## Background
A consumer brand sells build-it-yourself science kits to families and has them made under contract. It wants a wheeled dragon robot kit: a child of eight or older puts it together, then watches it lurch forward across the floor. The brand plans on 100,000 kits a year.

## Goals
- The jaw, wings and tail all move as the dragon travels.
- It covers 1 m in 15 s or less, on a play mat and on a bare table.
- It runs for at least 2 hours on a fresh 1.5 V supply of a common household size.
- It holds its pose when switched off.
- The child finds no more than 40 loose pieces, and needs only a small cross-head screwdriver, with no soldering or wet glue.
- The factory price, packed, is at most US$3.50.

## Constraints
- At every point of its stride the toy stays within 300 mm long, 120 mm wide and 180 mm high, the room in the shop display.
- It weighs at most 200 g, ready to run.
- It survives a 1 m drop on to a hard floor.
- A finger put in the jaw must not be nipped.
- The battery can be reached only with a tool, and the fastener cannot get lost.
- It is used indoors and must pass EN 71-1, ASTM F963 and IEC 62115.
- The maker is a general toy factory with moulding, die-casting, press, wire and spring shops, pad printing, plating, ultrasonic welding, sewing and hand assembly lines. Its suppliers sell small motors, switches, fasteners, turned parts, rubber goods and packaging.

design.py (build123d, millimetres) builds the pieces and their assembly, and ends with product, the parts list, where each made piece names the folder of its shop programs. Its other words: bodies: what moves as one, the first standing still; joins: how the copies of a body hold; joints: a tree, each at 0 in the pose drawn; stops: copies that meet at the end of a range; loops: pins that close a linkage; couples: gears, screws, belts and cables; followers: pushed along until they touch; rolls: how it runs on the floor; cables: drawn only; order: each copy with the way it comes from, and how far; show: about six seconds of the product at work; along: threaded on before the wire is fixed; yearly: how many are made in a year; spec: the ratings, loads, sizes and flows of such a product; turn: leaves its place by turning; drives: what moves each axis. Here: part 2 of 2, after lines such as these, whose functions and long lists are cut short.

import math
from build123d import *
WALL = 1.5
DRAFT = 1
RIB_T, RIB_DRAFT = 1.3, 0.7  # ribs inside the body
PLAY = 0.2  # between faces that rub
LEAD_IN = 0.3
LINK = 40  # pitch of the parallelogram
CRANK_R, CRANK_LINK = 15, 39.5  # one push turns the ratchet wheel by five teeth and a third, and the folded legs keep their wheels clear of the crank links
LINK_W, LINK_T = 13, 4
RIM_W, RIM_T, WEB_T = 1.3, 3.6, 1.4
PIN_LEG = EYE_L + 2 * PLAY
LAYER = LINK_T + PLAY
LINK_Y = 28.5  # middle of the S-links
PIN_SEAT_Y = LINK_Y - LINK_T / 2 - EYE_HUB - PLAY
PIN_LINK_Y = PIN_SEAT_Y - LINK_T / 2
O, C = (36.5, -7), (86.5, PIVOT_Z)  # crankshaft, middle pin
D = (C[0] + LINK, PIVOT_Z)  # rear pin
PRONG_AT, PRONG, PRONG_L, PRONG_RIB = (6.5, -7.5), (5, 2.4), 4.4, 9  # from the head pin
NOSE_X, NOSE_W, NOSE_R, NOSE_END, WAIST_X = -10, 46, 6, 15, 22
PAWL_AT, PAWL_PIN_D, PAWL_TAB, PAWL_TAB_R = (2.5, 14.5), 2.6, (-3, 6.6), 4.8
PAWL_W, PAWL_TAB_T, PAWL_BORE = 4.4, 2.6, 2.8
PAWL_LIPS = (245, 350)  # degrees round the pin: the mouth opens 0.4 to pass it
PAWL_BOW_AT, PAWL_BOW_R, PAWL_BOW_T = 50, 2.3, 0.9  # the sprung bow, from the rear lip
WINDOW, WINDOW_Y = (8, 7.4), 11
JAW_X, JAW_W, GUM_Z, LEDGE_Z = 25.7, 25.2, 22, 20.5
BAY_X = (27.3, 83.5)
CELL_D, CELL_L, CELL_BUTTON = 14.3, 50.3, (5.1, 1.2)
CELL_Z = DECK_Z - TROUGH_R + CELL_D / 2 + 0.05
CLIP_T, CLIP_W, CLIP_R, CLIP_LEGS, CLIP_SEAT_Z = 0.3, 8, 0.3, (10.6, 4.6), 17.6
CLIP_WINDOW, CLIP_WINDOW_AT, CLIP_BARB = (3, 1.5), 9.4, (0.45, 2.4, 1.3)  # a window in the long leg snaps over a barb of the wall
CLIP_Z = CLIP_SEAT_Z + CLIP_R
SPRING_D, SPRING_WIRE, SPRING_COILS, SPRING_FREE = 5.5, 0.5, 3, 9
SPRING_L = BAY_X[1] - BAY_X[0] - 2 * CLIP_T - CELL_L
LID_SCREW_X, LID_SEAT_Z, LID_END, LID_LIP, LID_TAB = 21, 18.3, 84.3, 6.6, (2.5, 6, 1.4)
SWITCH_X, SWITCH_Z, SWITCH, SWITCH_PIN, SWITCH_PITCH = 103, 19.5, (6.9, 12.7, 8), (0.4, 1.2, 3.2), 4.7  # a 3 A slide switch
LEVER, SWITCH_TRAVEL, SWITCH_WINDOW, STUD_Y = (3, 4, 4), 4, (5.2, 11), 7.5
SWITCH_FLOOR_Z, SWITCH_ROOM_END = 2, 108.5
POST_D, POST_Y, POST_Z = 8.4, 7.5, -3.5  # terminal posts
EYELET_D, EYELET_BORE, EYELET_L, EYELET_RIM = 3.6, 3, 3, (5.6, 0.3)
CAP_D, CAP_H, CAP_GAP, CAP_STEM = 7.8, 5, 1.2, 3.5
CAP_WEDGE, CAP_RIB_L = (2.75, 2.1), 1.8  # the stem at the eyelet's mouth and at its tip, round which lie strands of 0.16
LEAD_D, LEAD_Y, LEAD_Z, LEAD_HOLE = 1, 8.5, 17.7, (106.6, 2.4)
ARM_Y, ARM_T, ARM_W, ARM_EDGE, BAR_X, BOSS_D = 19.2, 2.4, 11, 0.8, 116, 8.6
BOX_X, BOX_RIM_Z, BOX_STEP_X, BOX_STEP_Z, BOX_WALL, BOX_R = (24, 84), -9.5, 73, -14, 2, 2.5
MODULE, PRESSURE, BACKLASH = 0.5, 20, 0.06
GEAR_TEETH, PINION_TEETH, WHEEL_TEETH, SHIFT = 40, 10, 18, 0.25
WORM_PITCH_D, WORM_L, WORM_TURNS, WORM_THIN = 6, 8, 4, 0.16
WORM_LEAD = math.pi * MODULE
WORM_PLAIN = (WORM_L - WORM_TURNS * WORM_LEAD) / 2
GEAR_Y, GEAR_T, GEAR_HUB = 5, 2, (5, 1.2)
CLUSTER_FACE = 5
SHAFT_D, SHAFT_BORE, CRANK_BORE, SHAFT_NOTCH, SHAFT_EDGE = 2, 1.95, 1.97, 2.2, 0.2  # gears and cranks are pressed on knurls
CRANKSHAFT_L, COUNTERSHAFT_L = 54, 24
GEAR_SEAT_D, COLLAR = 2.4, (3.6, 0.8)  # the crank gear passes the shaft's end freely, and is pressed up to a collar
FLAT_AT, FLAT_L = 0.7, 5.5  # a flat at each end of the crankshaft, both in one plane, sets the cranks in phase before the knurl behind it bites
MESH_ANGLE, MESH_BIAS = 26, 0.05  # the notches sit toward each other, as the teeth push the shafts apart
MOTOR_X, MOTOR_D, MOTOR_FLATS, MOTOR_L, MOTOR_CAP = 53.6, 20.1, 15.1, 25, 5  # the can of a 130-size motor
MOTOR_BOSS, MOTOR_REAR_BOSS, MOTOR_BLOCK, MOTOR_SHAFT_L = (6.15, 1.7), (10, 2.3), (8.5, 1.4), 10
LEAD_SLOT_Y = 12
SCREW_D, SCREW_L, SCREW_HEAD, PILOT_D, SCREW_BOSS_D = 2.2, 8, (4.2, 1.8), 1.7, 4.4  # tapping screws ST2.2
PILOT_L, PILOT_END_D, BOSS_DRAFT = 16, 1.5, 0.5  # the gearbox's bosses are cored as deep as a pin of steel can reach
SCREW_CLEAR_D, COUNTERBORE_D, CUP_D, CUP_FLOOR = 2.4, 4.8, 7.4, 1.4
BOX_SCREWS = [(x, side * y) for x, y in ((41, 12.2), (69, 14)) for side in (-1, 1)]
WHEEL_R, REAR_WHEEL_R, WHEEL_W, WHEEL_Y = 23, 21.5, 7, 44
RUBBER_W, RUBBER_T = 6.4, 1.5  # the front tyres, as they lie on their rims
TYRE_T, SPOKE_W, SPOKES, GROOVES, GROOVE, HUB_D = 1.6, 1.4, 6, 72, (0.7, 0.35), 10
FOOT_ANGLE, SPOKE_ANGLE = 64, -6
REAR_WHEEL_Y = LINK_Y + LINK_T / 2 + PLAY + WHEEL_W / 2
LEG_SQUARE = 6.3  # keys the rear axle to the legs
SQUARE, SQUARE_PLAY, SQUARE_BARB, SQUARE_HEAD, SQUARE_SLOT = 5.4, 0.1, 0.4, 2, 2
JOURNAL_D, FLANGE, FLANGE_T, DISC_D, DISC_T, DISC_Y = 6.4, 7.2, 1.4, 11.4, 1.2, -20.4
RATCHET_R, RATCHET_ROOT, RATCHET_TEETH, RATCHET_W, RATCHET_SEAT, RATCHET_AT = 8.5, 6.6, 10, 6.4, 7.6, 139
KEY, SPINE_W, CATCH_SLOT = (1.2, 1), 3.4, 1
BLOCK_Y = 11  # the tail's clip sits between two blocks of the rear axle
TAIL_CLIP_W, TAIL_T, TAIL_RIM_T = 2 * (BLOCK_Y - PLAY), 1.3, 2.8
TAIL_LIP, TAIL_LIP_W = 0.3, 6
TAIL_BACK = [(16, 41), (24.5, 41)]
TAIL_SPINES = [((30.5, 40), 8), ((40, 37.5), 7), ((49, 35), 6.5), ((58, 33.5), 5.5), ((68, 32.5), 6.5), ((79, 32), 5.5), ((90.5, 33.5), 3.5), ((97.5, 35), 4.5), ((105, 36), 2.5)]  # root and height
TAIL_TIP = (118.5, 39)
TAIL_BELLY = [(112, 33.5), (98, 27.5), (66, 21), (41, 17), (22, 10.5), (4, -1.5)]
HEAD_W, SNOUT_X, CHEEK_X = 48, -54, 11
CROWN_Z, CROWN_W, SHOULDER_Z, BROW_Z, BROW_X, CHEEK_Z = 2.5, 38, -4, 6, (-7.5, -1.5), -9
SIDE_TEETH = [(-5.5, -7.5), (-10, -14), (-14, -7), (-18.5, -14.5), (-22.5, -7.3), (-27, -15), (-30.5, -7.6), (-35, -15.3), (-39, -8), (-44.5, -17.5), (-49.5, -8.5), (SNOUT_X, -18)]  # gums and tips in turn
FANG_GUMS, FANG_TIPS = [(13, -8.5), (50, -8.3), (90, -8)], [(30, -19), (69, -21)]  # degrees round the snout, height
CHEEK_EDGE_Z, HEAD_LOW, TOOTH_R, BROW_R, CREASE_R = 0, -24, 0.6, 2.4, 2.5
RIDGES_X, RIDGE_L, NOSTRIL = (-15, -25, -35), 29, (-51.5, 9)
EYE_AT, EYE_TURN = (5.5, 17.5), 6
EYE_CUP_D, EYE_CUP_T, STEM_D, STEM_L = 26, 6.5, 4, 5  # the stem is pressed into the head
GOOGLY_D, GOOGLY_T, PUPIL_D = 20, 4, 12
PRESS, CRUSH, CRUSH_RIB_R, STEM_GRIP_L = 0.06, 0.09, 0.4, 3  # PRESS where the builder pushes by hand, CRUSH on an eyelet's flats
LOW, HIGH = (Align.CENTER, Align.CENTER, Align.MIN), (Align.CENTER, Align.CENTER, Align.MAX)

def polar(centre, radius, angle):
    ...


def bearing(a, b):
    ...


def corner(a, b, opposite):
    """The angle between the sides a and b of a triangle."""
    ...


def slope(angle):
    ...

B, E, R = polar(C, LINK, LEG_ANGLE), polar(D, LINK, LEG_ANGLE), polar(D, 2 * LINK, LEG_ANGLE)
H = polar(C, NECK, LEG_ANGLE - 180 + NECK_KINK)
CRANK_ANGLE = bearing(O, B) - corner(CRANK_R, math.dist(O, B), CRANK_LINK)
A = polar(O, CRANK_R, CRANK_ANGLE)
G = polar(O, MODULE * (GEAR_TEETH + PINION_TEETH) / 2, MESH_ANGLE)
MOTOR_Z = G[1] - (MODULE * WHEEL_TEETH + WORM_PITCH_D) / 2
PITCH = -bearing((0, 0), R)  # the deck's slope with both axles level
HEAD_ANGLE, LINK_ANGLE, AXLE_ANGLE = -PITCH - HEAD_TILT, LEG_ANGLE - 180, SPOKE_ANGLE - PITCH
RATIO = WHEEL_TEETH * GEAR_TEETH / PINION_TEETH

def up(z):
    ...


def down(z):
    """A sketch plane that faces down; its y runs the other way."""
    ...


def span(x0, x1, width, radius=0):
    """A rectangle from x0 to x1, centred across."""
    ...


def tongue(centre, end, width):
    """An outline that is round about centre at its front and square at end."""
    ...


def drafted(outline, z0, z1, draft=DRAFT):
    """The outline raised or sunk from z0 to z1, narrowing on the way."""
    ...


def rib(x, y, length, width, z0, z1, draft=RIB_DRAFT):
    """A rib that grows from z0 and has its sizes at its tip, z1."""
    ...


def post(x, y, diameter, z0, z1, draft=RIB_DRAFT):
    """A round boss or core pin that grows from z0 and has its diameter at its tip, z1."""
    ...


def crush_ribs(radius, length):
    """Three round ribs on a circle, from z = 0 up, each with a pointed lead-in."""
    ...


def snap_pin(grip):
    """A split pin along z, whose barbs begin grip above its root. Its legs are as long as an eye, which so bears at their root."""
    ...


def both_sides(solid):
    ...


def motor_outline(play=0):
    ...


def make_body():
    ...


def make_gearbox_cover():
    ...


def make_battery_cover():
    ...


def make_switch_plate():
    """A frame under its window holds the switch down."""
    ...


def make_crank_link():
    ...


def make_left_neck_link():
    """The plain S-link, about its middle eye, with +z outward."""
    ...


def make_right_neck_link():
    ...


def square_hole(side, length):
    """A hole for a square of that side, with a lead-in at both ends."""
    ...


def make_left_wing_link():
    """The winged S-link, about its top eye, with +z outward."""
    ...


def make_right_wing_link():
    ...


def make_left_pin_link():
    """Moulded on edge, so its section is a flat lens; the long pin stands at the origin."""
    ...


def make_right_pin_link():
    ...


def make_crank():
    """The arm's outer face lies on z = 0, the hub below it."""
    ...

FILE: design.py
def gear_outline(teeth, shift=0):
    """Involute teeth, the first on +x."""
    pitch, angle = MODULE * teeth / 2, math.radians(PRESSURE)
    base, tip, root = pitch * math.cos(angle), pitch + MODULE * (1 + min(shift, 0.1)), pitch - MODULE * (1.25 - shift)
    thickness = MODULE * (math.pi / 2 + 2 * shift * math.tan(angle)) - BACKLASH

    def flank(r):
        roll = math.acos(min(base / r, 1))
        return math.degrees(thickness / (2 * pitch) + math.tan(angle) - angle - math.tan(roll) + roll)

    start = max(base, root)
    radii = [start, (start + tip) / 2, tip]
    with BuildSketch() as outline:
        with BuildLine():
            for k in range(teeth):
                at = 360 * k / teeth
                for side in (-1, 1):
                    ThreePointArc(*[polar((0, 0), r, at + side * flank(r)) for r in radii])
                    if start > root:
                        Line(*[polar((0, 0), r, at + side * flank(r)) for r in (root, start)])
                Line(*[polar((0, 0), tip, at + side * flank(tip)) for side in (-1, 1)])
                Line(polar((0, 0), root, at + flank(root)), polar((0, 0), root, at + 360 / teeth - flank(root)))
        make_face()
    return outline.sketch


def shaft_bore(z0, z1, shaft=SHAFT_D):
    r = (shaft - SHAFT_D + SHAFT_BORE) / 2
    with BuildPart() as bore:
        with BuildSketch(Plane.XZ):
            Polygon((0, z0), (r + 0.2, z0), (r, z0 + LEAD_IN), (r, z1 - LEAD_IN), (r + 0.2, z1), (0, z1), align=None)
        revolve(axis=Axis.Z)
    return bore.part


def make_crank_gear():
    """Its hub lies at -z; the other face stops on the shaft's collar."""
    with BuildPart() as gear:
        extrude(gear_outline(GEAR_TEETH, -SHIFT), GEAR_T / 2, both=True)
        with Locations((0, 0, -GEAR_T / 2)):
            Cylinder(GEAR_HUB[0] / 2, GEAR_HUB[1], align=HIGH)
        add(shaft_bore(-GEAR_T / 2 - GEAR_HUB[1], GEAR_T / 2, GEAR_SEAT_D), mode=Mode.SUBTRACT)
    return gear.part


def make_cluster_gear():
    """The worm wheel about z = 0, the pinion below it."""
    with BuildPart() as gear:
        extrude(gear_outline(WHEEL_TEETH), CLUSTER_FACE / 2, both=True)
        extrude(up(-CLUSTER_FACE / 2) * gear_outline(PINION_TEETH, SHIFT), CLUSTER_FACE - PLAY, dir=(0, 0, -1))
        add(shaft_bore(PLAY - 1.5 * CLUSTER_FACE, CLUSTER_FACE / 2), mode=Mode.SUBTRACT)
    return gear.part


def make_worm():
    """One start, right hand; the thread has blunt ends, and begins on +y."""
    pitch = WORM_PITCH_D / 2
    tip, root = pitch + MODULE, pitch - 1.25 * MODULE
    flank = [(r, WORM_LEAD / 4 - WORM_THIN / 2 - (r - pitch) * slope(PRESSURE)) for r in (root - 0.2, tip)]
    path = Edge.make_helix(WORM_LEAD, WORM_TURNS * WORM_LEAD, pitch, (0, 0, WORM_PLAIN)).rotate(Axis.Z, 90)
    with BuildPart() as worm:
        with BuildSketch(Plane.YZ.shift_origin((0, 0, WORM_PLAIN))):
            Polygon(*[(r, -z) for r, z in flank], *flank[::-1], align=None)
        sweep(path=path, is_frenet=True)
        Cylinder(root, WORM_L, align=LOW)
        add(shaft_bore(0, WORM_L + 1), mode=Mode.SUBTRACT)
    return worm.part


def steel_shaft(length):
    with BuildPart() as shaft:
        Cylinder(SHAFT_D / 2, length)
        chamfer(shaft.edges().filter_by(GeomType.CIRCLE), SHAFT_EDGE)
    return shaft.part


def make_crankshaft():
    """The gear's seat lies at -z, the flats at +x."""
    with BuildPart() as shaft:
        add(steel_shaft(CRANKSHAFT_L))
        with Locations((0, 0, GEAR_T / 2 - GEAR_Y)):
            Cylinder(COLLAR[0] / 2, COLLAR[1], align=LOW)
            Cylinder(GEAR_SEAT_D / 2, GEAR_T + GEAR_HUB[1] - LEAD_IN, align=HIGH)
        with Locations((0, 0, -GEAR_Y - GEAR_T / 2 - GEAR_HUB[1])):
            Cone(SHAFT_D / 2, GEAR_SEAT_D / 2, LEAD_IN, align=LOW)
        with Locations(*[(FLAT_AT, 0, end * (CRANKSHAFT_L - FLAT_L) / 2) for end in (-1, 1)]):
            Box(SHAFT_D, SHAFT_D, FLAT_L, align=(Align.MIN, Align.CENTER, Align.CENTER), mode=Mode.SUBTRACT)
    return shaft.part


def make_countershaft():
    return steel_shaft(COUNTERSHAFT_L)


def square_bar(side, y0, y1):
    """A length of an axle, which lies along y; its faces lean in from the middle plane."""
    half = Pos(0, (y0 + y1) / 2) * drafted(span(-side / 2, side / 2, y1 - y0), 0, side / 2, RIB_DRAFT)
    half = half.fillet(0.7 + (side - SQUARE) / 2, half.faces().sort_by(Axis.Z)[-1].edges().filter_by(Axis.Y))
    return [half, half.mirror(Plane.XY)]


def axle_end(shoulder, grip):
    """A split square with two barbs, from the shoulder outward."""
    half, barb, tip = SQUARE / 2, shoulder + grip, shoulder + grip + SQUARE_HEAD
    with BuildPart() as end:
        add(square_bar(SQUARE, shoulder - 0.2, barb + 0.1))
        with BuildSketch():
            side = [(half + SQUARE_BARB, barb), (half + SQUARE_BARB, barb + 0.5), (half - 0.5, tip)]
            Polygon(*side, *[(-x, y) for x, y in side[::-1]], align=None)
        extrude(amount=half - 0.5, both=True)
        with BuildSketch():
            with Locations((0, tip)):
                SlotOverall(2 * (WHEEL_W + SQUARE_HEAD - 0.5), SQUARE_SLOT, rotation=90)
        extrude(amount=SQUARE, both=True, mode=Mode.SUBTRACT)
    return end.part


def core_grooves(y0, y1, width=SQUARE_SLOT):
    """Grooves from above and below that leave a web in the middle of an axle."""
    groove = Pos(0, (y0 + y1) / 2) * drafted(span(-width / 2, width / 2, y1 - y0, 0.6), FLANGE / 2 + 0.3, WALL / 2)
    return [groove, groove.mirror(Plane.XY)]


def axle_disc(y):
    with BuildPart() as disc:
        with BuildSketch():
            Polygon((0, y - DISC_T / 2 - 0.1), (DISC_D / 2, y - DISC_T / 2 + 0.1), (DISC_D / 2, y + DISC_T / 2 - 0.1), (0, y + DISC_T / 2 + 0.1), align=None)
        revolve(axis=Axis.Y)
    return disc.part


def make_front_axle():
    inner, outer, seat = NOSE_W / 2 + 2 * PLAY, WHEEL_Y - WHEEL_W / 2, RATCHET_W / 2
    with BuildPart() as axle:
        with Locations((0, inner / 2 + 0.1)):
            Cylinder(JOURNAL_D / 2, inner + 0.2, rotation=(90, 0, 0))
        add(square_bar(SQUARE + 0.4, inner + 0.2, outer - 0.2))
        add(square_bar(FLANGE, inner, inner + FLANGE_T))
        add(square_bar(FLANGE, outer - FLANGE_T, outer))
        add(axle_end(outer, WHEEL_W + PLAY / 2))
        for y0, y1 in ((seat + 3.4, WINDOW_Y - 0.7), (WINDOW_Y + 0.7, -DISC_Y - 1.2), (inner + FLANGE_T + 0.3, outer - FLANGE_T - 0.3)):
            add(core_grooves(y0, y1), mode=Mode.SUBTRACT)
        mirror(about=Plane.XZ)
        add(axle_disc(DISC_Y))
        add(axle_disc(-seat - DISC_T / 2 - 0.05))
        # seat of the ratchet wheel: a key on the spine, and beside it two sprung arms with a barb each
        add(square_bar(RATCHET_SEAT, -seat - 0.2, seat + 1.6))
        add(rib(0, -seat / 2 - 0.3, KEY[0], seat + 0.2, RATCHET_SEAT / 2 - 0.1, RATCHET_SEAT / 2 + KEY[1]))
        with BuildSketch():
            half = RATCHET_SEAT / 2
            side = [(half + 0.4, seat + 0.05), (half + 0.4, seat + 0.4), (half - 0.1, seat + 1.5)]
            Polygon(*side, *[(-x, y) for x, y in side[::-1]], align=None)
        extrude(amount=1.5, both=True)
        root, free = PLAY - seat, seat + 1.6
        for side in (-1, 1):
            for end in (-RATCHET_SEAT, RATCHET_SEAT):
                add(rib(side * (SPINE_W + CATCH_SLOT) / 2, (root + free + PLAY) / 2, CATCH_SLOT, free + PLAY - root, end, 0), mode=Mode.SUBTRACT)
                add(rib(side * (SPINE_W + half) / 2, free + CATCH_SLOT / 2, half, CATCH_SLOT, end, 0), mode=Mode.SUBTRACT)
    return axle.part


def make_rear_axle():
    shoulder = LINK_Y - LINK_T / 2 - PLAY / 2
    with BuildPart() as axle:
        add(square_bar(SQUARE, -BLOCK_Y - 0.2, BLOCK_Y + 0.2))
        add(square_bar(FLANGE + 0.4, BLOCK_Y, shoulder))
        add(square_bar(LEG_SQUARE, shoulder - 0.2, shoulder + LINK_T + PLAY))
        add(axle_end(shoulder + LINK_T + PLAY, WHEEL_W + PLAY))
        add(core_grooves(BLOCK_Y + WALL, shoulder - WALL, 3.6), mode=Mode.SUBTRACT)
        add(core_grooves(shoulder + 0.3, shoulder + LINK_T - 0.6, 3), mode=Mode.SUBTRACT)
        mirror(about=Plane.XZ)
        add(core_grooves(0.5 - BLOCK_Y, BLOCK_Y - 0.5), mode=Mode.SUBTRACT)
    return axle.part


def wheel_blank(radius):
    half, inner, lean = WHEEL_W / 2, radius - TYRE_T, WHEEL_W / 2 * slope(DRAFT)
    side = [(0, half), (HUB_D / 2 - 0.4, half), (HUB_D / 2 - lean, half - 0.4), (HUB_D / 2, DISC_T / 2), (inner - lean, DISC_T / 2), (inner, half), (radius - 0.4, half), (radius - lean, half - 0.4)]
    with BuildPart() as wheel:
        with BuildSketch(Plane.XZ):
            Polygon(*[(x, -z) for x, z in side], (radius, 0), *side[::-1], align=None)
        revolve(axis=Axis.Z)
        with BuildPart(mode=Mode.PRIVATE) as groove:
            add([post(0, 0, 2 * GROOVE[0], end, 0, DRAFT) for end in (-half, half)])
        with PolarLocations(radius + GROOVE[0] - GROOVE[1], GROOVES, 180 / GROOVES):
            add(groove.part, mode=Mode.SUBTRACT)
        with BuildSketch(Plane.YZ.offset(HUB_D / 2 - 0.5), mode=Mode.PRIVATE) as section:
            RectangleRounded(SPOKE_W, WHEEL_W - 0.8, 0.5)
        spoke = extrude(section.sketch, inner - HUB_D / 2 + 1, mode=Mode.PRIVATE)
        with PolarLocations(0, SPOKES):
            add(spoke)
        add(square_hole(SQUARE, WHEEL_W), mode=Mode.SUBTRACT)
    return wheel.part


def make_front_wheel():
    return wheel_blank(WHEEL_R - RUBBER_T)


def make_rear_wheel():
    """Its foot lies toward -y, under the triangle."""
    with BuildPart() as wheel:
        add(wheel_blank(REAR_WHEEL_R))
        with BuildSketch(Plane.XZ.rotated((0, 0, -90 - FOOT_ANGLE / 2))):
            side = [(REAR_WHEEL_R - 1, WHEEL_W / 2), (WHEEL_R - 0.4, WHEEL_W / 2), (WHEEL_R - 0.06, WHEEL_W / 2 - 0.4)]
            Polygon(*[(x, -z) for x, z in side], (WHEEL_R, 0), *side[::-1], align=None)
        revolve(axis=Axis.Z, revolution_arc=FOOT_ANGLE)
        with BuildSketch(up(DISC_T / 2)):
            with Locations((0, 7 - REAR_WHEEL_R)):
                RegularPolygon(2.6, 3, rotation=-90)
        extrude(amount=0.4)
    return wheel.part


def make_ratchet_wheel():
    """Its key way lies on +y; the steep faces look clockwise."""
    step, first = 360 / RATCHET_TEETH, RATCHET_AT - AXLE_ANGLE
    with BuildPart() as wheel:
        with BuildSketch():
            with BuildLine():
                for k in range(RATCHET_TEETH):
                    at = first + k * step
                    Polyline(polar((0, 0), RATCHET_ROOT, at), polar((0, 0), RATCHET_R, at), polar((0, 0), RATCHET_R, at + 4))
                    ThreePointArc(polar((0, 0), RATCHET_R, at + 4), polar((0, 0), RATCHET_ROOT + 1, at + step / 2 + 2), polar((0, 0), RATCHET_ROOT, at + step))
            make_face()
            RectangleRounded(RATCHET_SEAT + 0.1, RATCHET_SEAT + 0.1, 1.7, mode=Mode.SUBTRACT)
        extrude(amount=RATCHET_W / 2, both=True)
        with Locations((0, RATCHET_SEAT / 2, -0.2)):
            Box(KEY[0] + PLAY, 2 * KEY[1] + PLAY, RATCHET_W, align=LOW, mode=Mode.SUBTRACT)
    return wheel.part


def make_pawl():
    """About its pin, as it lies in a gap of the ratchet wheel; its own weight keeps it down.
    The wheel's thrust, at 229 degrees, falls on the solid front jaw; only the bow behind the pin springs."""
    centre = (-PAWL_AT[0], -PAWL_AT[1])
    toe, heel = polar(centre, RATCHET_ROOT + 0.2, RATCHET_AT - 2), polar(centre, RATCHET_R + 0.3, RATCHET_AT - 2)
    lips, mouth = [polar((0, 0), PAWL_BORE / 2, angle) for angle in PAWL_LIPS], sum(PAWL_LIPS) / 2
    bow = polar(lips[1], PAWL_BOW_R, PAWL_BOW_AT)
    with BuildPart() as pawl:
        with BuildSketch():
            with Locations(PAWL_TAB):
                Circle(PAWL_TAB_R)
        extrude(amount=PAWL_TAB_T / 2, both=True)
        chamfer(pawl.edges().filter_by(GeomType.CIRCLE), LEAD_IN)
        with BuildSketch():
            with Locations(PAWL_TAB):
                with Locations(Rot(0, 0, 20)):
                    with GridLocations(1, 2.2, 1, 2):
                        SlotOverall(5.4, 1.1)
        extrude(amount=1.8, both=True)
        with BuildSketch():
            Circle(PAWL_BORE / 2 + 1.3)
            with Locations(bow):
                Circle(PAWL_BOW_R + PAWL_BOW_T)
            with BuildLine():
                Polyline((-2, 0), (0, 0), (0.5, 3), (-1.5, 3))
                ThreePointArc((-1.5, 3), (-7.2, -1), heel)
                Line(heel, toe)
                ThreePointArc(toe, (-5.6, -2.6), (-2, 0))
            make_face()
            Circle(PAWL_BORE / 2, mode=Mode.SUBTRACT)
            with Locations(bow):
                Circle(PAWL_BOW_R, mode=Mode.SUBTRACT)
            Polygon((0, 0), lips[0], polar(lips[0], 3, mouth - 45), polar(lips[1], 3, mouth - 15), lips[1], align=None, mode=Mode.SUBTRACT)
        extrude(amount=PAWL_W / 2, both=True)
    return pawl.part


def make_tail():
    """About the rear axle; the clip opens toward -y."""
    half, back = SQUARE / 2, [(0, SQUARE / 2 + 1), (1, 8), *TAIL_BACK]
    for (x, y), high in TAIL_SPINES:
        back += [(x - 2.6, y + 0.5), (x + 0.6, y + high), (x + 2.6, y + high - 0.3), (x + 2.4, y - 0.5)]
    back += [(TAIL_TIP[0] - 8, TAIL_TIP[1] - 2.5), (TAIL_TIP[0] - 1, TAIL_TIP[1] + 1.5), TAIL_TIP]
    with BuildPart() as tail:
        with BuildSketch():
            with BuildLine():
                Polyline(TAIL_BELLY[-1], (half + 1, half + 1), *back)
                Spline(TAIL_TIP, *TAIL_BELLY)
            make_face()
        extrude(amount=TAIL_RIM_T / 2, both=True)
        with BuildSketch(up(TAIL_T / 2), up(-TAIL_RIM_T / 2)):
            with BuildLine():
                belly = Spline(*[(x - 0.2, y + RIM_W) for x, y in TAIL_BELLY[:-1]], (6, 1.2))
                Polyline(belly @ 1, (5.5, 5.5), (2.6, 7.8), (TAIL_BACK[0][0] + 0.6, TAIL_BACK[0][1] - WALL), *[(x, y - WALL - 0.3) for (x, y), _ in TAIL_SPINES], belly @ 0)
            make_face()
        extrude(amount=(TAIL_RIM_T - TAIL_T) / 2, dir=(0, 0, 1), mode=Mode.SUBTRACT)
        clip = Pos(0, -0.2) * drafted(span(-half - WALL, half + WALL, SQUARE + 2 * WALL + 0.6, 0.6), 0, TAIL_CLIP_W / 2)
        add([clip, clip.mirror(Plane.XY)])
        with BuildSketch(mode=Mode.PRIVATE) as mouth:
            gap = half + TAIL_CLIP_W / 2 * slope(RIB_DRAFT) - PRESS / 2  # at the ends; it grips in the middle
            jaw = [(gap, gap + 0.05), (gap, -half - 1), (gap + 0.3, -half - 2.2)]
            Polygon(*[(-x, y) for x, y in jaw], *jaw[::-1], align=None)
        add([drafted(mouth.sketch, end * TAIL_CLIP_W / 2, 0, RIB_DRAFT) for end in (-1, 1)], mode=Mode.SUBTRACT)
        with BuildSketch():  # a short lip in the middle of each jaw
            for side in (-1, 1):
                lip = [(half + 0.3, 0.15 - half), (half - TAIL_LIP, 0.05 - half), (half - TAIL_LIP, -half - 0.2), (half + 0.3, -half - 1.9)]
                Polygon(*[(side * x, y) for x, y in lip][::-side], align=None)
        extrude(amount=TAIL_LIP_W / 2, both=True)
    return tail.part


def head_form(inset=0):
    """The head before its teeth are cut, or with inset the room inside it."""
    shoulder, crown, width = SHOULDER_Z - 0.4 * inset, CROWN_Z - inset, HEAD_W - 2 * inset
    lean = (HEAD_W - CROWN_W) / 2 / (CROWN_Z - SHOULDER_Z)
    flanks = drafted(tongue(SNOUT_X, CHEEK_X + 0.5 - inset, width + 2 * (shoulder - HEAD_LOW) * slope(DRAFT)), HEAD_LOW, BROW_Z + 1)
    with BuildPart() as snout:
        add(drafted(tongue(SNOUT_X, CHEEK_X + 16, width + 2 * lean * (shoulder - HEAD_LOW)), HEAD_LOW, crown, math.degrees(math.atan(lean))))
        add(flanks, mode=Mode.INTERSECT)
        creases = snout.edges().filter_by(lambda edge: edge.bounding_box().size.Z < 0.01 and edge.center().X < 0 and edge.center().Z > HEAD_LOW + 1)
        fillet(creases, CREASE_R - inset)
    with BuildPart() as form:
        with BuildSketch(Plane.XZ):
            Polygon((BROW_X[0] + inset, HEAD_LOW), (CHEEK_X + 5, HEAD_LOW), (CHEEK_X + 5, BROW_Z - inset), (BROW_X[1] + 0.6 * inset, BROW_Z - inset), (BROW_X[0] + inset, SHOULDER_Z - 2), align=None)
        extrude(amount=HEAD_W, both=True)
        add(flanks, mode=Mode.INTERSECT)
        fillet(form.faces().sort_by(Axis.Z)[-1].edges(), BROW_R - inset)
        add(snout.part)
    return form.part


def flank_end(gum, tip, z):
    """Where a tooth's flank, drawn on past its tip, reaches z."""
    return gum[0] + (tip[0] - gum[0]) * (z - gum[1]) / (tip[1] - gum[1]), z


def fang_gap(gum, before, after):
    """The air between two fangs; each point is an angle round the snout and a height."""
    radius = HEAD_W / 2
    ends = [flank_end((0, gum[1]), (radius * math.sin(math.radians(gum[0] - a)), z), HEAD_LOW - 1) for a, z in (before, after)]
    with BuildPart() as gap:
        with BuildSketch(Plane(polar((SNOUT_X, 0), radius - 7, -90 - gum[0]), x_dir=polar((0, 0), 1, -gum[0]), z_dir=polar((0, 0), 1, -90 - gum[0]))) as outline:
            Polygon(ends[0], (0, gum[1]), ends[1], align=None)
            fillet(outline.vertices().sort_by(Axis.Y)[-1], TOOTH_R)
        extrude(amount=9)
    return gap.part


def eye_socket():
    """A loose hole, in whose lower part three narrow flats grip the eye's stem."""
    r, grip = (STEM_D + PLAY / 2) / 2, (STEM_D - PRESS) / 2
    with BuildPart() as hole:
        add(post(0, 0, 2 * r, STEM_L, 0, BOSS_DRAFT))
        with Locations((0, 0, STEM_L)):
            Cone(r, r + LEAD_IN, LEAD_IN, align=HIGH)
        for turn in (0, 120, 240):
            with BuildSketch(Plane.XZ.rotated((0, 0, turn))):
                Polygon((grip, 0), (r + 0.2, 0), (r + 0.2, STEM_GRIP_L + 1), (grip, STEM_GRIP_L), align=None)
            extrude(amount=r, both=True, mode=Mode.SUBTRACT)
    return hole.part


def make_head():
    """About its pins, snout toward -x."""
    radius, lug = HEAD_W / 2, PRONG_AT[0] - PRONG[0] / 2
    with BuildPart() as head:
        add(head_form())
        add(both_sides(rib(0, radius - 0.3, 2 * lug - 0.4, 1.1, 0, CHEEK_Z - 1)))  # pads under the pins
        add(head_form(WALL), mode=Mode.SUBTRACT)
        # side teeth, and the cheeks that rest against the prongs
        edge = [(CHEEK_X + 2, CHEEK_EDGE_Z), (lug + 0.08, CHEEK_EDGE_Z), (lug - 0.02, CHEEK_Z), (-2, CHEEK_Z), *SIDE_TEETH[:-1], flank_end(*SIDE_TEETH[-2:], HEAD_LOW - 1)]
        with BuildSketch(Plane.XZ) as air:
            Polygon(*edge, (CHEEK_X + 2, HEAD_LOW - 1), align=None)
            fillet(air.vertices().filter_by_position(Axis.X, SNOUT_X, -3).filter_by_position(Axis.Y, HEAD_LOW, 0), TOOTH_R)
        extrude(amount=HEAD_W, both=True, mode=Mode.SUBTRACT)
        # fangs round the snout; their tips are blunt
        tips = [(0, SIDE_TEETH[-1][1]), *FANG_TIPS, (180 - FANG_TIPS[-1][0], FANG_TIPS[-1][1])]
        gaps = [fang_gap(*points) for points in zip(FANG_GUMS, tips, tips[1:])]
        gaps += [Pos(SNOUT_X) * Rot(0, 0, -a) * rib(0, -radius, 4, 8, HEAD_LOW - 1, z + 0.8) for a, z in tips[:-1]]
        add(gaps, mode=Mode.SUBTRACT)
        add([gap.mirror(Plane.XZ) for gap in gaps if gap.center().Y < -1], mode=Mode.SUBTRACT)
        # ridges and nostrils
        for x in RIDGES_X:
            with BuildSketch(up(CROWN_Z)):
                with Locations((x, 0)):
                    SlotOverall(RIDGE_L, 2.4, rotation=90)
            extrude(amount=0.9, taper=35)
        for side in (-1, 1):
            with Locations((NOSTRIL[0], side * NOSTRIL[1], CROWN_Z)):
                Cone(2.3, 1.1, 1.1, align=LOW)
            # socket of an eye, snap pin
            add(post(EYE_AT[0], side * EYE_AT[1], STEM_D + 2.4, BROW_Z - WALL, BROW_Z - STEM_L))
            with Locations((EYE_AT[0], side * EYE_AT[1], BROW_Z - STEM_L)):
                add(eye_socket(), mode=Mode.SUBTRACT)
            with Locations(Plane((0, side * PIN_SEAT_Y, 0), x_dir=(1, 0, 0), z_dir=(0, side, 0))):
                Cylinder(BOSS_D / 2 - 0.5, PIN_SEAT_Y - radius + 1, align=HIGH)
                add(snap_pin(PIN_LEG))
    return head.part


def make_eye_cup():
    """It opens toward +z; the stem points to -y."""
    r = EYE_CUP_D / 2
    with BuildPart() as cup:
        with BuildSketch(Plane.XZ) as section:
            half = EYE_CUP_T / 2
            Polygon((0, -half), (r - 0.1, -half), (r, 0), (r - 0.1, half), (r - 1.3, half), (r - 1.5, WALL - half), (0, WALL - half), align=None)
            fillet(section.vertices().filter_by_position(Axis.X, r - 1.4, r - 0.05), 0.5)
        revolve(axis=Axis.Z)
        with BuildSketch(Plane.XZ.offset(r - 0.7)):
            Circle(STEM_D / 2)
        extrude(amount=STEM_L + 0.7)
        chamfer(cup.faces().sort_by(Axis.Y)[0].edges(), LEAD_IN)
    return cup.part


def make_terminal_cap():
    """Its stem points to -z. Three ribs hold it in the eyelet, and between them its taper wedges the strands of two bare wire ends."""
    mouth, tip = -CAP_GAP, -CAP_GAP - CAP_STEM
    with BuildPart() as cap:
        with BuildSketch():
            Circle(CAP_D / 2)
            with PolarLocations(CAP_D / 2 + 1.6, 8, 22.5):
                Circle(2, mode=Mode.SUBTRACT)
        extrude(amount=CAP_H, taper=DRAFT)
        add(post(0, 0, CAP_D - 2.8, 0, CAP_H - WALL), mode=Mode.SUBTRACT)
        with BuildSketch(Plane.XZ) as stem:
            wide, narrow = (diameter / 2 for diameter in CAP_WEDGE)
            Polygon((0, tip), (narrow, tip), (wide, mouth - 0.8), (wide + 0.05, CAP_H - WALL), (0, CAP_H - WALL), align=None)
            fillet(stem.vertices().group_by(Axis.Y)[0].sort_by(Axis.X)[-1], 0.6)
        revolve(axis=Axis.Z)
        with Locations(down(CAP_H - WALL)):
            add(crush_ribs((EYELET_BORE + PRESS) / 2 - CRUSH_RIB_R, CAP_H - WALL + CAP_GAP + CAP_RIB_L))
    return cap.part


def make_contact_clip():
    """It straddles an end wall of the cell bay; the long leg, at +x, is the contact."""
    half = WALL / 2
    with BuildPart() as clip:
        with BuildSketch(Plane.XZ) as section:
            Polygon((-half - CLIP_T, CLIP_T), (-half - CLIP_T, -CLIP_LEGS[1]), (-half, -CLIP_LEGS[1]), (-half, 0), (half, 0), (half, -CLIP_LEGS[0]), (half + CLIP_T, -CLIP_LEGS[0]), (half + CLIP_T, CLIP_T), align=None)
            fillet(section.vertices().group_by(Axis.Y)[-2], CLIP_R)
            fillet(section.vertices().group_by(Axis.Y)[-1], CLIP_R + CLIP_T)
        extrude(amount=CLIP_W / 2, both=True)
        with Locations((half, 0, -CLIP_WINDOW_AT)):
            Box(WALL, *CLIP_WINDOW, align=LOW, mode=Mode.SUBTRACT)
    return clip.part


def make_contact_spring():
    """The room that the coil takes up with the cell in place; it presses with 6 N."""
    with BuildPart() as spring:
        Cylinder(SPRING_D / 2, SPRING_L, align=LOW)
        Cylinder(SPRING_D / 2 - SPRING_WIRE, SPRING_L, align=LOW, mode=Mode.SUBTRACT)
    return spring.part


# Bought parts
def make_front_tyre():
    """As it lies stretched on the rim, which it grips at the crown."""
    with BuildPart() as tyre:
        Cylinder(WHEEL_R, RUBBER_W)
        fillet(tyre.edges().filter_by(GeomType.CIRCLE), 0.4)
        Cylinder(WHEEL_R - RUBBER_T - PRESS / 2, 2 * RUBBER_W, mode=Mode.SUBTRACT)
    return tyre.part


def make_motor():
    with BuildPart() as motor:
        extrude(motor_outline(), -MOTOR_L)
        fillet(motor.faces().sort_by(Axis.Z)[-1].edges(), 0.9)
        Cylinder(MOTOR_BOSS[0] / 2, MOTOR_BOSS[1], align=LOW)
        with Locations((0, 0, -MOTOR_L)):
            Cylinder(MOTOR_REAR_BOSS[0] / 2, MOTOR_REAR_BOSS[1], align=HIGH)
        with Locations((0, MOTOR_FLATS / 2, -MOTOR_L)):
            Box(MOTOR_BLOCK[0], 2 * MOTOR_BLOCK[1], MOTOR_CAP, align=LOW)
        Cylinder(SHAFT_D / 2 + 0.02, 3 * MOTOR_L, mode=Mode.SUBTRACT)
    return motor.part


def make_motor_shaft():
    with BuildPart() as shaft:
        with Locations((0, 0, MOTOR_SHAFT_L)):
            Cylinder(SHAFT_D / 2, MOTOR_SHAFT_L + MOTOR_L + 3, align=HIGH)
        chamfer(shaft.edges().filter_by(GeomType.CIRCLE), SHAFT_EDGE)
    return shaft.part


def make_switch():
    """Its top face lies on z = 0; the lever slides along y."""
    with BuildPart() as switch:
        Box(*SWITCH, align=HIGH)
        Box(LEVER[0] + 0.2, LEVER[1] + SWITCH_TRAVEL + 0.1, 1, align=HIGH, mode=Mode.SUBTRACT)
        with Locations((0, 0, -SWITCH[2])):
            with GridLocations(1, SWITCH_PITCH, 1, 3):
                Box(*SWITCH_PIN, align=HIGH)
    return switch.part


def make_switch_lever():
    with BuildPart() as lever:
        with Locations((0, -SWITCH_TRAVEL / 2, -0.95)):
            Box(LEVER[0], LEVER[1], LEVER[2] + 0.95, align=LOW)
    return lever.part


def make_cell():
    with BuildPart() as cell:
        Cylinder(CELL_D / 2, CELL_L - CELL_BUTTON[1], align=LOW)
        chamfer(cell.edges().filter_by(GeomType.CIRCLE), 0.4)
        Cylinder(CELL_BUTTON[0] / 2, CELL_L, align=LOW)
    return cell.part


def make_eyelet():
    with BuildPart() as eyelet:
        Cylinder(EYELET_RIM[0] / 2, EYELET_RIM[1], align=LOW)
        Cylinder(EYELET_D / 2, EYELET_L, align=HIGH)
        Cylinder(EYELET_BORE / 2, 3 * EYELET_L, mode=Mode.SUBTRACT)
    return eyelet.part


def make_screw():
    with BuildPart() as screw:
        Cylinder(SCREW_HEAD[0] / 2, SCREW_HEAD[1], align=LOW)
        fillet(screw.edges().sort_by(Axis.Z)[-1], 0.8)
        Cylinder(SCREW_D / 2, SCREW_L - 1.7, align=HIGH)
        with Locations((0, 0, -SCREW_L)):
            Cone(0.2, SCREW_D / 2, 1.7, align=LOW)
        with Locations((0, 0, SCREW_HEAD[1])):
            Box(2.3, 0.5, 1, align=HIGH, mode=Mode.SUBTRACT)
            Box(0.5, 2.3, 1, align=HIGH, mode=Mode.SUBTRACT)
    return screw.part


def make_eye_white():
    with BuildPart() as white:
        Cylinder(GOOGLY_D / 2, 0.8, align=LOW)
    return white.part


def make_eye_dome():
    with BuildPart() as dome:
        for inset, mode in ((0, Mode.ADD), (0.3, Mode.SUBTRACT)):
            r, top = GOOGLY_D / 2 - inset, GOOGLY_T - inset
            with BuildSketch(Plane.XZ):
                with BuildLine():
                    Polyline((0, top), (0, 0.8), (r, 0.8), (r, top - 2))
                    TangentArc((0, top), (r, top - 2), tangent=(1, 0))
                make_face()
            revolve(axis=Axis.Z, mode=mode)
    return dome.part


def make_eye_pupil():
    with BuildPart() as pupil:
        with Locations((0, PUPIL_D / 2 - GOOGLY_D / 2 + 0.35, 0.8)):
            Cylinder(PUPIL_D / 2, 0.5, align=LOW)
    return pupil.part


STANCE = Rot(0, 0, 90) * Rot(0, -PITCH, 0)  # nose toward -y, the toy's left toward +x
BODY = Pos(0, 0, WHEEL_R) * STANCE


def flat(point, y, angle=0):
    """The place of a piece that is drawn as seen from the left, with its +z toward -y."""
    return BODY * Pos(point[0], y, point[1]) * Rot(90, 0, 0) * Rot(0, 0, angle)


def upright(point, angle):
    """The place of a piece that is drawn with its axis along y."""
    return BODY * Pos(point[0], 0, point[1]) * Rot(0, -angle, 0)


def spot(x, y, z):
    return list((BODY * Pos(x, y, z)).position)


def way(x, y, z):
    return list((STANCE * Pos(Vector(x, y, z).normalized())).position)


def toward(angle):
    return way(math.cos(math.radians(angle)), 0, math.sin(math.radians(angle)))


HEAD = upright(H, HEAD_ANGLE)
EYES = [HEAD * Pos(EYE_AT[0], side * EYE_AT[1], BROW_Z + EYE_CUP_D / 2) * Rot(0, 0, EYE_TURN - 90) * Rot(90, 0, 0) for side in (-1, 1)]
GOOGLIES = [eye * Pos(0, 0, WALL - EYE_CUP_T / 2) for eye in EYES]
MOTOR = BODY * Plane((MOTOR_X, 0, MOTOR_Z), x_dir=(0, 1, 0), z_dir=(-1, 0, 0)).location
CLUSTER_ANGLE = MESH_ANGLE + 180 + 180 / PINION_TEETH
WORM_START = MOTOR_SHAFT_L - WORM_L
WORM_MESH = MOTOR_X - G[0] - WORM_START + math.radians((270 - CLUSTER_ANGLE) % (360 / WHEEL_TEETH)) * MODULE * WHEEL_TEETH / 2
WORM_ANGLE = 360 * (WORM_PLAIN - WORM_MESH) / WORM_LEAD
SWITCH_PLACE = BODY * Pos(SWITCH_X, 0, SWITCH_Z)
ALONG_BAY = BODY * Pos(BAY_X[0] + CLIP_T, 0, CELL_Z) * Rot(0, 90, 0)
POSTS = [BODY * Pos(SWITCH_X, side * POST_Y, POST_Z) * Rot(180, 0, 0) for side in (-1, 1)]

if __name__ == "__main__":
    crank, crank_link, front_wheel, front_tyre, rear_wheel = make_crank(), make_crank_link(), make_front_wheel(), make_front_tyre(), make_rear_wheel()
    eye_cup, eye_white, eye_dome, eye_pupil = make_eye_cup(), make_eye_white(), make_eye_dome(), make_eye_pupil()
    clip, eyelet, cap, screw = make_contact_clip(), make_eyelet(), make_terminal_cap(), make_screw()
    assembly = Compound(children=[
        BODY * make_body(),  # Body-1
        BODY * make_gearbox_cover(),  # Gearbox cover-1
        BODY * make_battery_cover(),  # Battery cover-1
        BODY * make_switch_plate(),  # Switch plate-1
        SWITCH_PLACE * make_switch(),  # Switch-1
        SWITCH_PLACE * make_switch_lever(),  # Switch lever-1
        BODY * Pos(BAY_X[0] - WALL / 2, 0, CLIP_Z) * clip,  # Contact clip-1
        BODY * Pos(BAY_X[1] + WALL / 2, 0, CLIP_Z) * Rot(0, 0, 180) * clip,  # Contact clip-2
        ALONG_BAY * make_contact_spring(),  # Contact spring-1
        ALONG_BAY * Pos(0, 0, SPRING_L) * make_cell(),  # Cell-1
        *[place * eyelet for place in POSTS],  # Terminal eyelet
        *[place * Pos(0, 0, EYELET_RIM[1] + CAP_GAP) * cap for place in POSTS],  # Terminal cap
        *[BODY * Pos(x, y, BOX_RIM_Z - CUP_FLOOR) * Rot(180, 0, 0) * screw for x, y in BOX_SCREWS],  # Screw
        BODY * Pos(LID_SCREW_X, 0, LID_SEAT_Z + CUP_FLOOR) * screw,  # Screw-5
        MOTOR * make_motor(),  # Motor-1
        MOTOR * make_motor_shaft(),  # Motor shaft-1
        MOTOR * Pos(0, 0, WORM_START) * Rot(0, 0, WORM_ANGLE) * make_worm(),  # Worm-1
        flat(G, 0) * make_countershaft(),  # Countershaft-1

        flat(G, 0, CLUSTER_ANGLE) * make_cluster_gear(),  # Cluster gear-1
        flat(O, 0, CRANK_ANGLE) * make_crankshaft(),  # Crankshaft-1
        flat(O, GEAR_Y, MESH_ANGLE) * make_crank_gear(),  # Crank gear-1
        flat(O, -LINK_Y - LINK_T / 2, CRANK_ANGLE) * crank,  # Crank-1
        flat(O, LINK_Y + LINK_T / 2, CRANK_ANGLE) * Rot(180, 0, 0) * crank,  # Crank-2
        flat(A, -LINK_Y - LAYER, bearing(A, B)) * crank_link,  # Crank link-1
        flat(B, LINK_Y + LAYER, bearing(A, B)) * Rot(0, 180, 0) * crank_link,  # Crank link-2
        flat(C, -LINK_Y, LINK_ANGLE) * make_left_neck_link(),  # Left neck link-1
        flat(C, LINK_Y, LINK_ANGLE) * make_right_neck_link(),  # Right neck link-1
        flat(B, -PIN_LINK_Y) * make_left_pin_link(),  # Left pin link-1
        flat(B, PIN_LINK_Y) * make_right_pin_link(),  # Right pin link-1
        flat(D, -LINK_Y, LINK_ANGLE) * make_left_wing_link(),  # Left wing link-1
        flat(D, LINK_Y, LINK_ANGLE) * make_right_wing_link(),  # Right wing link-1
        upright(R, LINK_ANGLE - 90) * make_rear_axle(),  # Rear axle-1
        flat(R, -REAR_WHEEL_Y, LINK_ANGLE - 90) * rear_wheel,  # Rear wheel-1
        flat(R, REAR_WHEEL_Y, LINK_ANGLE - 90) * Rot(0, 180, 0) * rear_wheel,  # Rear wheel-2
        flat(R, 0, LINK_ANGLE - 90) * make_tail(),  # Tail-1
        upright((0, 0), AXLE_ANGLE) * make_front_axle(),  # Front axle-1
        flat((0, 0), 0, AXLE_ANGLE) * make_ratchet_wheel(),  # Ratchet wheel-1
        *[flat((0, 0), side * WHEEL_Y, AXLE_ANGLE) * front_wheel for side in (-1, 1)],  # Front wheel
        *[flat((0, 0), side * WHEEL_Y, AXLE_ANGLE) * front_tyre for side in (-1, 1)],  # Front tyre
        flat(PAWL_AT, 0) * make_pawl(),  # Pawl-1
        HEAD * make_head(),  # Head-1
        *[place * eye_cup for place in EYES],  # Eye cup
        *[place * eye_white for place in GOOGLIES],  # Eye white
        *[place * eye_pupil for place in GOOGLIES],  # Eye pupil
        *[place * eye_dome for place in GOOGLIES],  # Eye dome
    ])

GREY, RED = "#a9adad plastic", "#cf1118 plastic"
MOTOR_NAME = "toy DC motor, 130 size, with lead block and knurled shaft, 1.5 V, 9100 rpm idle, 2.2 A stalled"
SWITCH_NAME = "slide switch SPDT, 12.7 x 6.9, 4 mm travel, lever 4, 3 A"
GOOGLY_NAME = "googly eye 20 mm, self-adhesive"
MOTOR_TORQUE, MOTOR_STALL, MOTOR_RPM = 0.0005, 0.0025, 6000  # N m running, N m stalled, rpm under load
HEAD_LIFT, PAWL_LIFT = 37.5, 66.5  # to their stops; from there both fall back by their weight
LEFT, RIGHT, ABOVE, BELOW = [1, 0, 0], [-1, 0, 0], way(0, 0, 1), way(0, 0, -1)
SIDES = (("left", "Left", -1, 1), ("right", "Right", 1, 2))


def moulded(name, finish=GREY, material="ABS"):
    return {name: {"folder": name.lower().replace(" ", "_"), "material": material, "finish": finish}}


def hinge(name, on, moves, point, y=0, **more):
    return {"name": name, "type": "hinge", "on": on, "moves": moves, "at": spot(point[0], y, point[1]), "axis": LEFT, **more}


def lead(colour, *points):
    return {"d": LEAD_D, "finish": colour + " plastic", "through": [["body", spot(*at), way(*heading)] for at, heading in points]}


def motor_lead(side):
    """From the motor's terminal block out through the gearbox's rear wall."""
    return [((MOTOR_X + MOTOR_L - 3, side * MOTOR_BLOCK[0] / 2, MOTOR_Z - MOTOR_FLATS / 2 - 0.7), (0, side, 0)),
            ((BOX_X[1] - 2.5, side * LEAD_SLOT_Y, BOX_STEP_Z + 1), (1, 0, 0)),
            ((BOX_X[1] + 1.5, side * LEAD_SLOT_Y, BOX_STEP_Z + 1), (1, 0, 0))]


def terminal(side, dx, dy):
    """Where a lead goes in under a terminal cap."""
    x, y, z = SWITCH_X, side * POST_Y, POST_Z - EYELET_RIM[1] - LEAD_D / 2
    return [((x + reach * dx, y + reach * dy, z), (-dx, -dy, 0)) for reach in (CAP_D / 2 + 1, EYELET_BORE / 2 + 0.2)]


def floor_hole(side):
    return [((LEAD_HOLE[0], side * LEAD_HOLE[1], z), (0, 0, -1)) for z in (SWITCH_FLOOR_Z + 2 * WALL, SWITCH_FLOOR_Z - 0.5)]


PIN_Z = SWITCH_Z - SWITCH[2] - 2.2

SHOW_TURNS, SHOW_STEP, SHOW_SPEED = 3, 20, 216  # of the cranks: turns, degrees, degrees a second


def pushed(turn):
    """The angle of the front wheels to the body, with the cranks turned on by turn and the feet rolling on the floor without slip."""
    pin = polar(O, CRANK_R, CRANK_ANGLE + turn)
    leg = bearing(C, pin) + corner(math.dist(C, pin), LINK, CRANK_LINK)
    return math.degrees(math.hypot(*polar(D, 2 * LINK, leg)) / WHEEL_R) + leg


def walk():
    """The feet push the toy ahead; it runs back a third of a tooth on to the pawl, which then holds while the feet slide forward."""
    tooth, wheel, moves = 360 / RATCHET_TEETH, 0, []
    for turn in range(SHOW_STEP, 360 * SHOW_TURNS + 1, SHOW_STEP):
        wheel = max(wheel + pushed(turn) - pushed(turn - SHOW_STEP), wheel // tooth * tooth)
        moves.append({"motor": -RATIO * turn, "roll": WHEEL_R * math.radians(wheel)})
    return moves


product = {
    "name": "Wheeled dragon robot kit",
    "yearly": 100000,
    "pieces": {
        **moulded("Body"), **moulded("Gearbox cover"), **moulded("Battery cover"), **moulded("Switch plate"),
        **moulded("Head"), **moulded("Eye cup"), **moulded("Tail"), **moulded("Pawl"), **moulded("Crank"),
        **moulded("Front wheel"), **moulded("Rear wheel"),
        **moulded("Front axle", RED), **moulded("Rear axle", RED), **moulded("Crank link", RED),
        **moulded("Left neck link", RED), **moulded("Right neck link", RED),
        **moulded("Left pin link", RED), **moulded("Right pin link", RED),
        **moulded("Left wing link", RED), **moulded("Right wing link", RED),
        **moulded("Ratchet wheel", GREY, "acetal (POM)"), **moulded("Terminal cap", GREY, "PP"),
        **moulded("Crank gear", "white plastic", "acetal (POM)"), **moulded("Worm", "white plastic", "acetal (POM)"),
        **moulded("Cluster gear", "white plastic", "PA6"),
        "Crankshaft": {"folder": "crankshaft", "material": "cold-heading steel C10C", "finish": "nickel"},
        "Countershaft": {"folder": "countershaft", "material": "cold-heading steel C10C", "finish": "nickel"},
        "Contact clip": {"folder": "contact_clip", "material": "brass C260", "finish": "nickel"},
        "Contact spring": {"folder": "contact_spring", "material": "spring steel", "finish": "nickel"},
        "Motor": {"bought": MOTOR_NAME, "material": "steel", "finish": "zinc steel", "grams": 16.1},
        "Motor shaft": {"bought": MOTOR_NAME, "material": "steel", "finish": "steel", "grams": 0.9},
        "Switch": {"bought": SWITCH_NAME, "material": "steel", "finish": "blackened steel", "grams": 1.54},
        "Switch lever": {"bought": SWITCH_NAME, "material": "pom", "finish": "black plastic", "grams": 0.3},
        "Cell": {"bought": "CELL AA", "grams": 23},
        "Terminal eyelet": {"bought": "eyelet 3 mm, 3 long, nickel-plated brass", "material": "brass", "finish": "nickel", "grams": 0.12},
        "Screw": {"bought": "TAPPING 2.2x8"},
        "Front tyre": {"bought": "rubber tyre, 40 mm bore, for a 43 mm rim, 46 mm across when fitted", "material": "rubber", "finish": "black plastic", "grams": 1.6},
        "Eye white": {"bought": GOOGLY_NAME, "material": "PVC", "finish": "white plastic", "grams": 0.3},
        "Eye pupil": {"bought": GOOGLY_NAME, "material": "PVC", "finish": "black plastic", "grams": 0.08},
        "Eye dome": {"bought": GOOGLY_NAME, "material": "PET", "finish": "clear", "grams": 0.15},
    },
    "bodies": {
        "body": ["Body-1"],
        "switch lever": ["Switch lever-1"],
        "rotor": ["Motor shaft-1", "Worm-1"],
        "countershaft": ["Countershaft-1", "Cluster gear-1"],
        "crankshaft": ["Crankshaft-1", "Crank gear-1", "Crank-1", "Crank-2"],
        **{f"{s} crank link": [f"Crank link-{n}"] for s, _, _, n in SIDES},
        **{f"{s} {link} link": [f"{name} {link} link-1"] for s, name, _, _ in SIDES for link in ("neck", "pin")},
        "legs": ["Left wing link-1", "Right wing link-1", "Rear axle-1", "Rear wheel-1", "Rear wheel-2", "Tail-1"],
        "head": ["Head-1", *[f"Eye {part}-{n}" for part in ("cup", "white", "pupil", "dome") for n in (1, 2)]],  # the pupils lie loose in their domes
        "front axle": ["Front axle-1", "Ratchet wheel-1", "Front wheel-1", "Front wheel-2", "Front tyre-1", "Front tyre-2"],
        "pawl": ["Pawl-1"],
    },
    "joins": [
        ["Switch plate-1", "Body-1", "glue"], ["Contact spring-1", "Contact clip-1", "solder"],
        ["Worm-1", "Motor shaft-1", "press"], ["Cluster gear-1", "Countershaft-1", "press"], ["Crank gear-1", "Crankshaft-1", "press"],
        ["Ratchet wheel-1", "Front axle-1", "snap"], ["Tail-1", "Rear axle-1", "snap"],
        *[join for _, name, _, n in SIDES for join in (
            [f"Contact clip-{n}", "Body-1", "snap"], [f"Terminal eyelet-{n}", "Body-1", "press"], [f"Terminal cap-{n}", f"Terminal eyelet-{n}", "press"],
            [f"Crank-{n}", "Crankshaft-1", "press"], [f"Front wheel-{n}", "Front axle-1", "snap"], [f"Front tyre-{n}", f"Front wheel-{n}", "press"], [f"Rear wheel-{n}", "Rear axle-1", "snap"],
            [f"Eye cup-{n}", "Head-1", "press"], [f"Eye white-{n}", f"Eye cup-{n}", "glue"])],
        ["Front axle-1", "Body-1", "snap"], ["Pawl-1", "Body-1", "snap"],
        # Each of these pins turns in its eye. A neck link only passes over the long pin's barbs, and the crank link keeps it there
        *[[*pair, "snap"] for _, name, _, n in SIDES for pair in (
            (f"{name} neck link-1", "Body-1"), (f"{name} wing link-1", "Body-1"), (f"Crank link-{n}", f"Crank-{n}"), ("Head-1", f"{name} neck link-1"),
            (f"{name} neck link-1", f"{name} pin link-1"), (f"Crank link-{n}", f"{name} pin link-1"), (f"{name} wing link-1", f"{name} pin link-1"))],
    ],
    "joints": [
        hinge("crank", "body", "crankshaft", O),
        hinge("countershaft", "body", "countershaft", G),
        {"name": "motor", "type": "hinge", "on": "body", "moves": "rotor", "at": spot(MOTOR_X, 0, MOTOR_Z), "axis": way(-1, 0, 0)},
        *[joint for s, _, side, _ in SIDES for joint in (
            hinge(f"{s} crank pin", "crankshaft", f"{s} crank link", A, side * (LINK_Y + LAYER)),
            hinge(f"{s} neck", "body", f"{s} neck link", C, side * LINK_Y),
            hinge(f"{s} long pin", f"{s} neck link", f"{s} pin link", B, side * LINK_Y))],
        hinge("legs", "body", "legs", D),
        hinge("head", "left neck link", "head", H, -LINK_Y, range=[-HEAD_LIFT, 0]),
        hinge("front axle", "body", "front axle", (0, 0)),
        hinge("pawl", "body", "pawl", PAWL_AT, range=[-PAWL_LIFT, 0]),
        {"name": "switch", "type": "slide", "on": "body", "moves": "switch lever", "at": spot(SWITCH_X, 0, SWITCH_Z), "axis": RIGHT, "range": [0, SWITCH_TRAVEL]},
    ],
    "loops": [
        *[loop for s, _, side, _ in SIDES for loop in (
            {"between": [f"{s} crank link", f"{s} pin link"], "at": spot(B[0], side * (LINK_Y + LAYER), B[1]), "axis": LEFT},
            {"between": [f"{s} pin link", "legs"], "at": spot(E[0], side * LINK_Y, E[1]), "axis": LEFT})],
        {"between": ["head", "right neck link"], "at": spot(H[0], LINK_Y, H[1]), "axis": LEFT},
    ],
    "stops": [
        *[{"joint": "head", "at": at, "between": ["Head-1", "Left neck link-1"]} for at in (-HEAD_LIFT, 0)],
        {"joint": "pawl", "at": -PAWL_LIFT, "between": ["Pawl-1", "Body-1"]},
    ],
    "couples": [
        {"follows": "countershaft", "drive": "motor", "ratio": 1 / WHEEL_TEETH, "between": ["Cluster gear-1", "Worm-1"]},
        {"follows": "crank", "drive": "countershaft", "ratio": -PINION_TEETH / GEAR_TEETH, "between": ["Crank gear-1", "Cluster gear-1"]},
    ],
    "followers": [{"joint": "pawl", "between": ["Pawl-1", "Ratchet wheel-1"], "toward": 1}],
    "drives": [{"joint": "motor", "by": ["Motor-1", "Motor shaft-1"], "rated": MOTOR_TORQUE, "peak": MOTOR_STALL, "speed": 6 * MOTOR_RPM}],  # 72 to 1: 83 rpm, 11 mN m running and 55 stalled at the cranks, which ask 5 on average and 20 at most
    "rolls": {"along": [0, -1, 0], "wheels": [["front axle", "Front tyre-1"]]},
    # One rail: the alkaline AA cell, 1.5 V, 0.45 A on average and 0.8 A at the peak of a stride. There is no driver, brake, sensor or fuse.
    # The cell's own resistance limits a start or stall to 1.6 A, which the 3 A switch and the leads of 0.14 mm2 bear.
    # Plus clip, red lead, middle pin of the switch (the only stop; on is to the right), its right pin, red lead, left terminal,
    # red motor lead, motor, black motor lead, right terminal, black lead, spring clip.
    "cables": [
        lead("red", ((BAY_X[1] + WALL + CLIP_T, 0, CLIP_Z - 4), (1, 0, 0)), ((SWITCH_X - SWITCH_PIN[0] / 2, 0, PIN_Z), (1, 0, 0))),
        lead("red", ((SWITCH_X + SWITCH_PIN[0] / 2, SWITCH_PITCH - 0.4, PIN_Z), (0.7, -1, 0)), *floor_hole(-1), ((113, -3.5, -3), (1, -0.3, 0.3)), ((122, -11, 4), (1, -1, 0)),
             ((123, -15, -3), (-1, 0, -0.6)), *terminal(-1, 0.9, -0.3)),
        lead("red", *motor_lead(-1), ((96, -14, -17.5), (1, 0, -0.4)), ((120, -14, -23.2), (1, 0, 0)), ((129, -14, -15), (0, 0, 1)),
             ((120, -15, -5.5), (-1, 0, 0.2)), *terminal(-1, 0.6, -0.8)),
        lead("black", ((BAY_X[0] + CLIP_T + 0.3, CLIP_W / 2 - 0.5, CLIP_Z - 1), (0.6, 1, 0.1)), ((BAY_X[0] + 8, LEAD_Y, LEAD_Z), (1, 0, 0)), ((BAY_X[1] + 3, LEAD_Y - 0.2, LEAD_Z), (1, 0, 0)),
             ((SWITCH_X - 7, LEAD_HOLE[1], 7.5), (1, 0, -0.1)), *floor_hole(1), ((112, 3.5, -3.8), (1, 0.2, 0)), ((116, 8, -4.3), (0, 1, 0)), *terminal(1, 0.95, 0.3)),
        lead("black", *motor_lead(1), ((92, 10, -8.5), (1, -0.3, 0.9)), *terminal(1, -1, 0)),
    ],
    "order": [
        {"put": ["Body-1"]},
        {"put": ["Terminal eyelet-1", "Terminal eyelet-2"], "from": BELOW, "travel": 20},
        {"group": "minus contact", "steps": [{"put": ["Contact clip-1"]}, {"put": ["Contact spring-1"], "from": way(1, 0, 0), "travel": 10}]},
        {"put": ["@minus contact"], "from": ABOVE, "travel": 25},
        {"put": ["Contact clip-2"], "from": ABOVE, "travel": 25},
        {"put": ["Switch-1", "Switch lever-1"], "from": ABOVE, "travel": 20},
        {"put": ["Switch plate-1"], "from": ABOVE, "travel": 20},
        {"group": "short axle", "steps": [{"put": ["Countershaft-1"]}, {"put": ["Cluster gear-1"], "from": RIGHT, "travel": 15}]},
        {"group": "crank axle", "steps": [{"put": ["Crankshaft-1"]}, {"put": ["Crank gear-1"], "from": RIGHT, "travel": 28},
                                          {"put": ["Crank-1"], "from": LEFT, "travel": 12}, {"put": ["Crank-2"], "from": RIGHT, "travel": 12}]},
        # The countershaft goes in first, and turns as the crank gear rolls into mesh; here both go in meshed
        {"group": "gears", "steps": [{"put": ["@short axle"]}, {"put": ["@crank axle"], "from": toward(MESH_ANGLE + 180), "travel": 10}]},
        {"put": ["@gears"], "from": BELOW, "travel": 25},
        {"group": "motor", "steps": [{"put": ["Motor-1", "Motor shaft-1"]}, {"put": ["Worm-1"], "from": way(-1, 0, 0), "travel": 12}]},
        {"put": ["@motor"], "from": BELOW, "travel": 25},
        {"put": ["Gearbox cover-1"], "from": BELOW, "travel": 20},
        {"put": [f"Screw-{n}" for n in range(1, 5)], "from": BELOW, "travel": 18},
        {"put": ["Terminal cap-1", "Terminal cap-2"], "from": BELOW, "travel": 15},
        {"group": "long axle", "steps": [{"put": ["Front axle-1"]}, {"put": ["Ratchet wheel-1"], "from": RIGHT, "travel": 55}]},
        {"put": ["@long axle"], "from": BELOW, "travel": 20},
        {"put": ["Pawl-1"], "from": toward(sum(PAWL_LIPS) / 2 - 180), "travel": 20},
        *[step for s, name, side, n in SIDES for step in (
            {"group": f"{s} links", "steps": [{"put": [f"{name} pin link-1"]}, *[{"put": [link], "from": [-side, 0, 0], "travel": 16} for link in (f"{name} neck link-1", f"Crank link-{n}", f"{name} wing link-1")]]},
            {"group": f"{s} eye", "steps": [{"put": [f"Eye cup-{n}"]}, {"put": [f"Eye {part}-{n}" for part in ("white", "pupil", "dome")], "from": list(Plane(EYES[0]).z_dir), "travel": 10}]})],
        {"put": ["@left links"], "from": LEFT, "travel": 25},
        {"group": "face", "steps": [{"put": ["Head-1"]}, *[{"put": [f"@{s} eye"], "from": list(Plane(HEAD).z_dir), "travel": 10} for s, _, _, _ in SIDES]]},
        # The builder springs the neck links apart to fit the head, and the wing links to fit the rear axle; here both go in before the right links
        {"put": ["@face"], "from": RIGHT, "travel": 70},
        {"put": ["Rear axle-1"], "from": RIGHT, "travel": 20},
        {"put": ["@right links"], "from": RIGHT, "travel": 25},
        {"put": ["Tail-1"], "from": toward(LINK_ANGLE), "travel": 9},
        *[{"group": f"{s} front wheel", "steps": [{"put": [f"Front wheel-{n}"]}, {"put": [f"Front tyre-{n}"], "from": [-side, 0, 0], "travel": 10}]} for s, _, side, n in SIDES],
        {"put": ["@left front wheel"], "from": LEFT, "travel": 15},
        {"put": ["Rear wheel-1"], "from": LEFT, "travel": 15},
        {"put": ["@right front wheel"], "from": RIGHT, "travel": 15},
        {"put": ["Rear wheel-2"], "from": RIGHT, "travel": 15},
        {"put": ["Cell-1"], "from": ABOVE, "travel": 25},
        {"put": ["Battery cover-1"], "turn": {"at": spot(LID_END, 0, LEDGE_Z), "axis": RIGHT, "angle": 6}, "path": [[1.3 * v for v in way(-1, 0, 0.05)], [15 * v for v in ABOVE]]},
        {"put": ["Screw-5"], "from": ABOVE, "travel": 15},
    ],
    "show": [
        {"move": {"switch": SWITCH_TRAVEL}, "seconds": 0.5},
        *[{"move": move, "seconds": SHOW_STEP / SHOW_SPEED, "steady": True} for move in walk()],
        {"move": {"switch": 0}, "seconds": 0.5},
    ],
    "spec": {"grams": 164, "volts": 1.5},
}
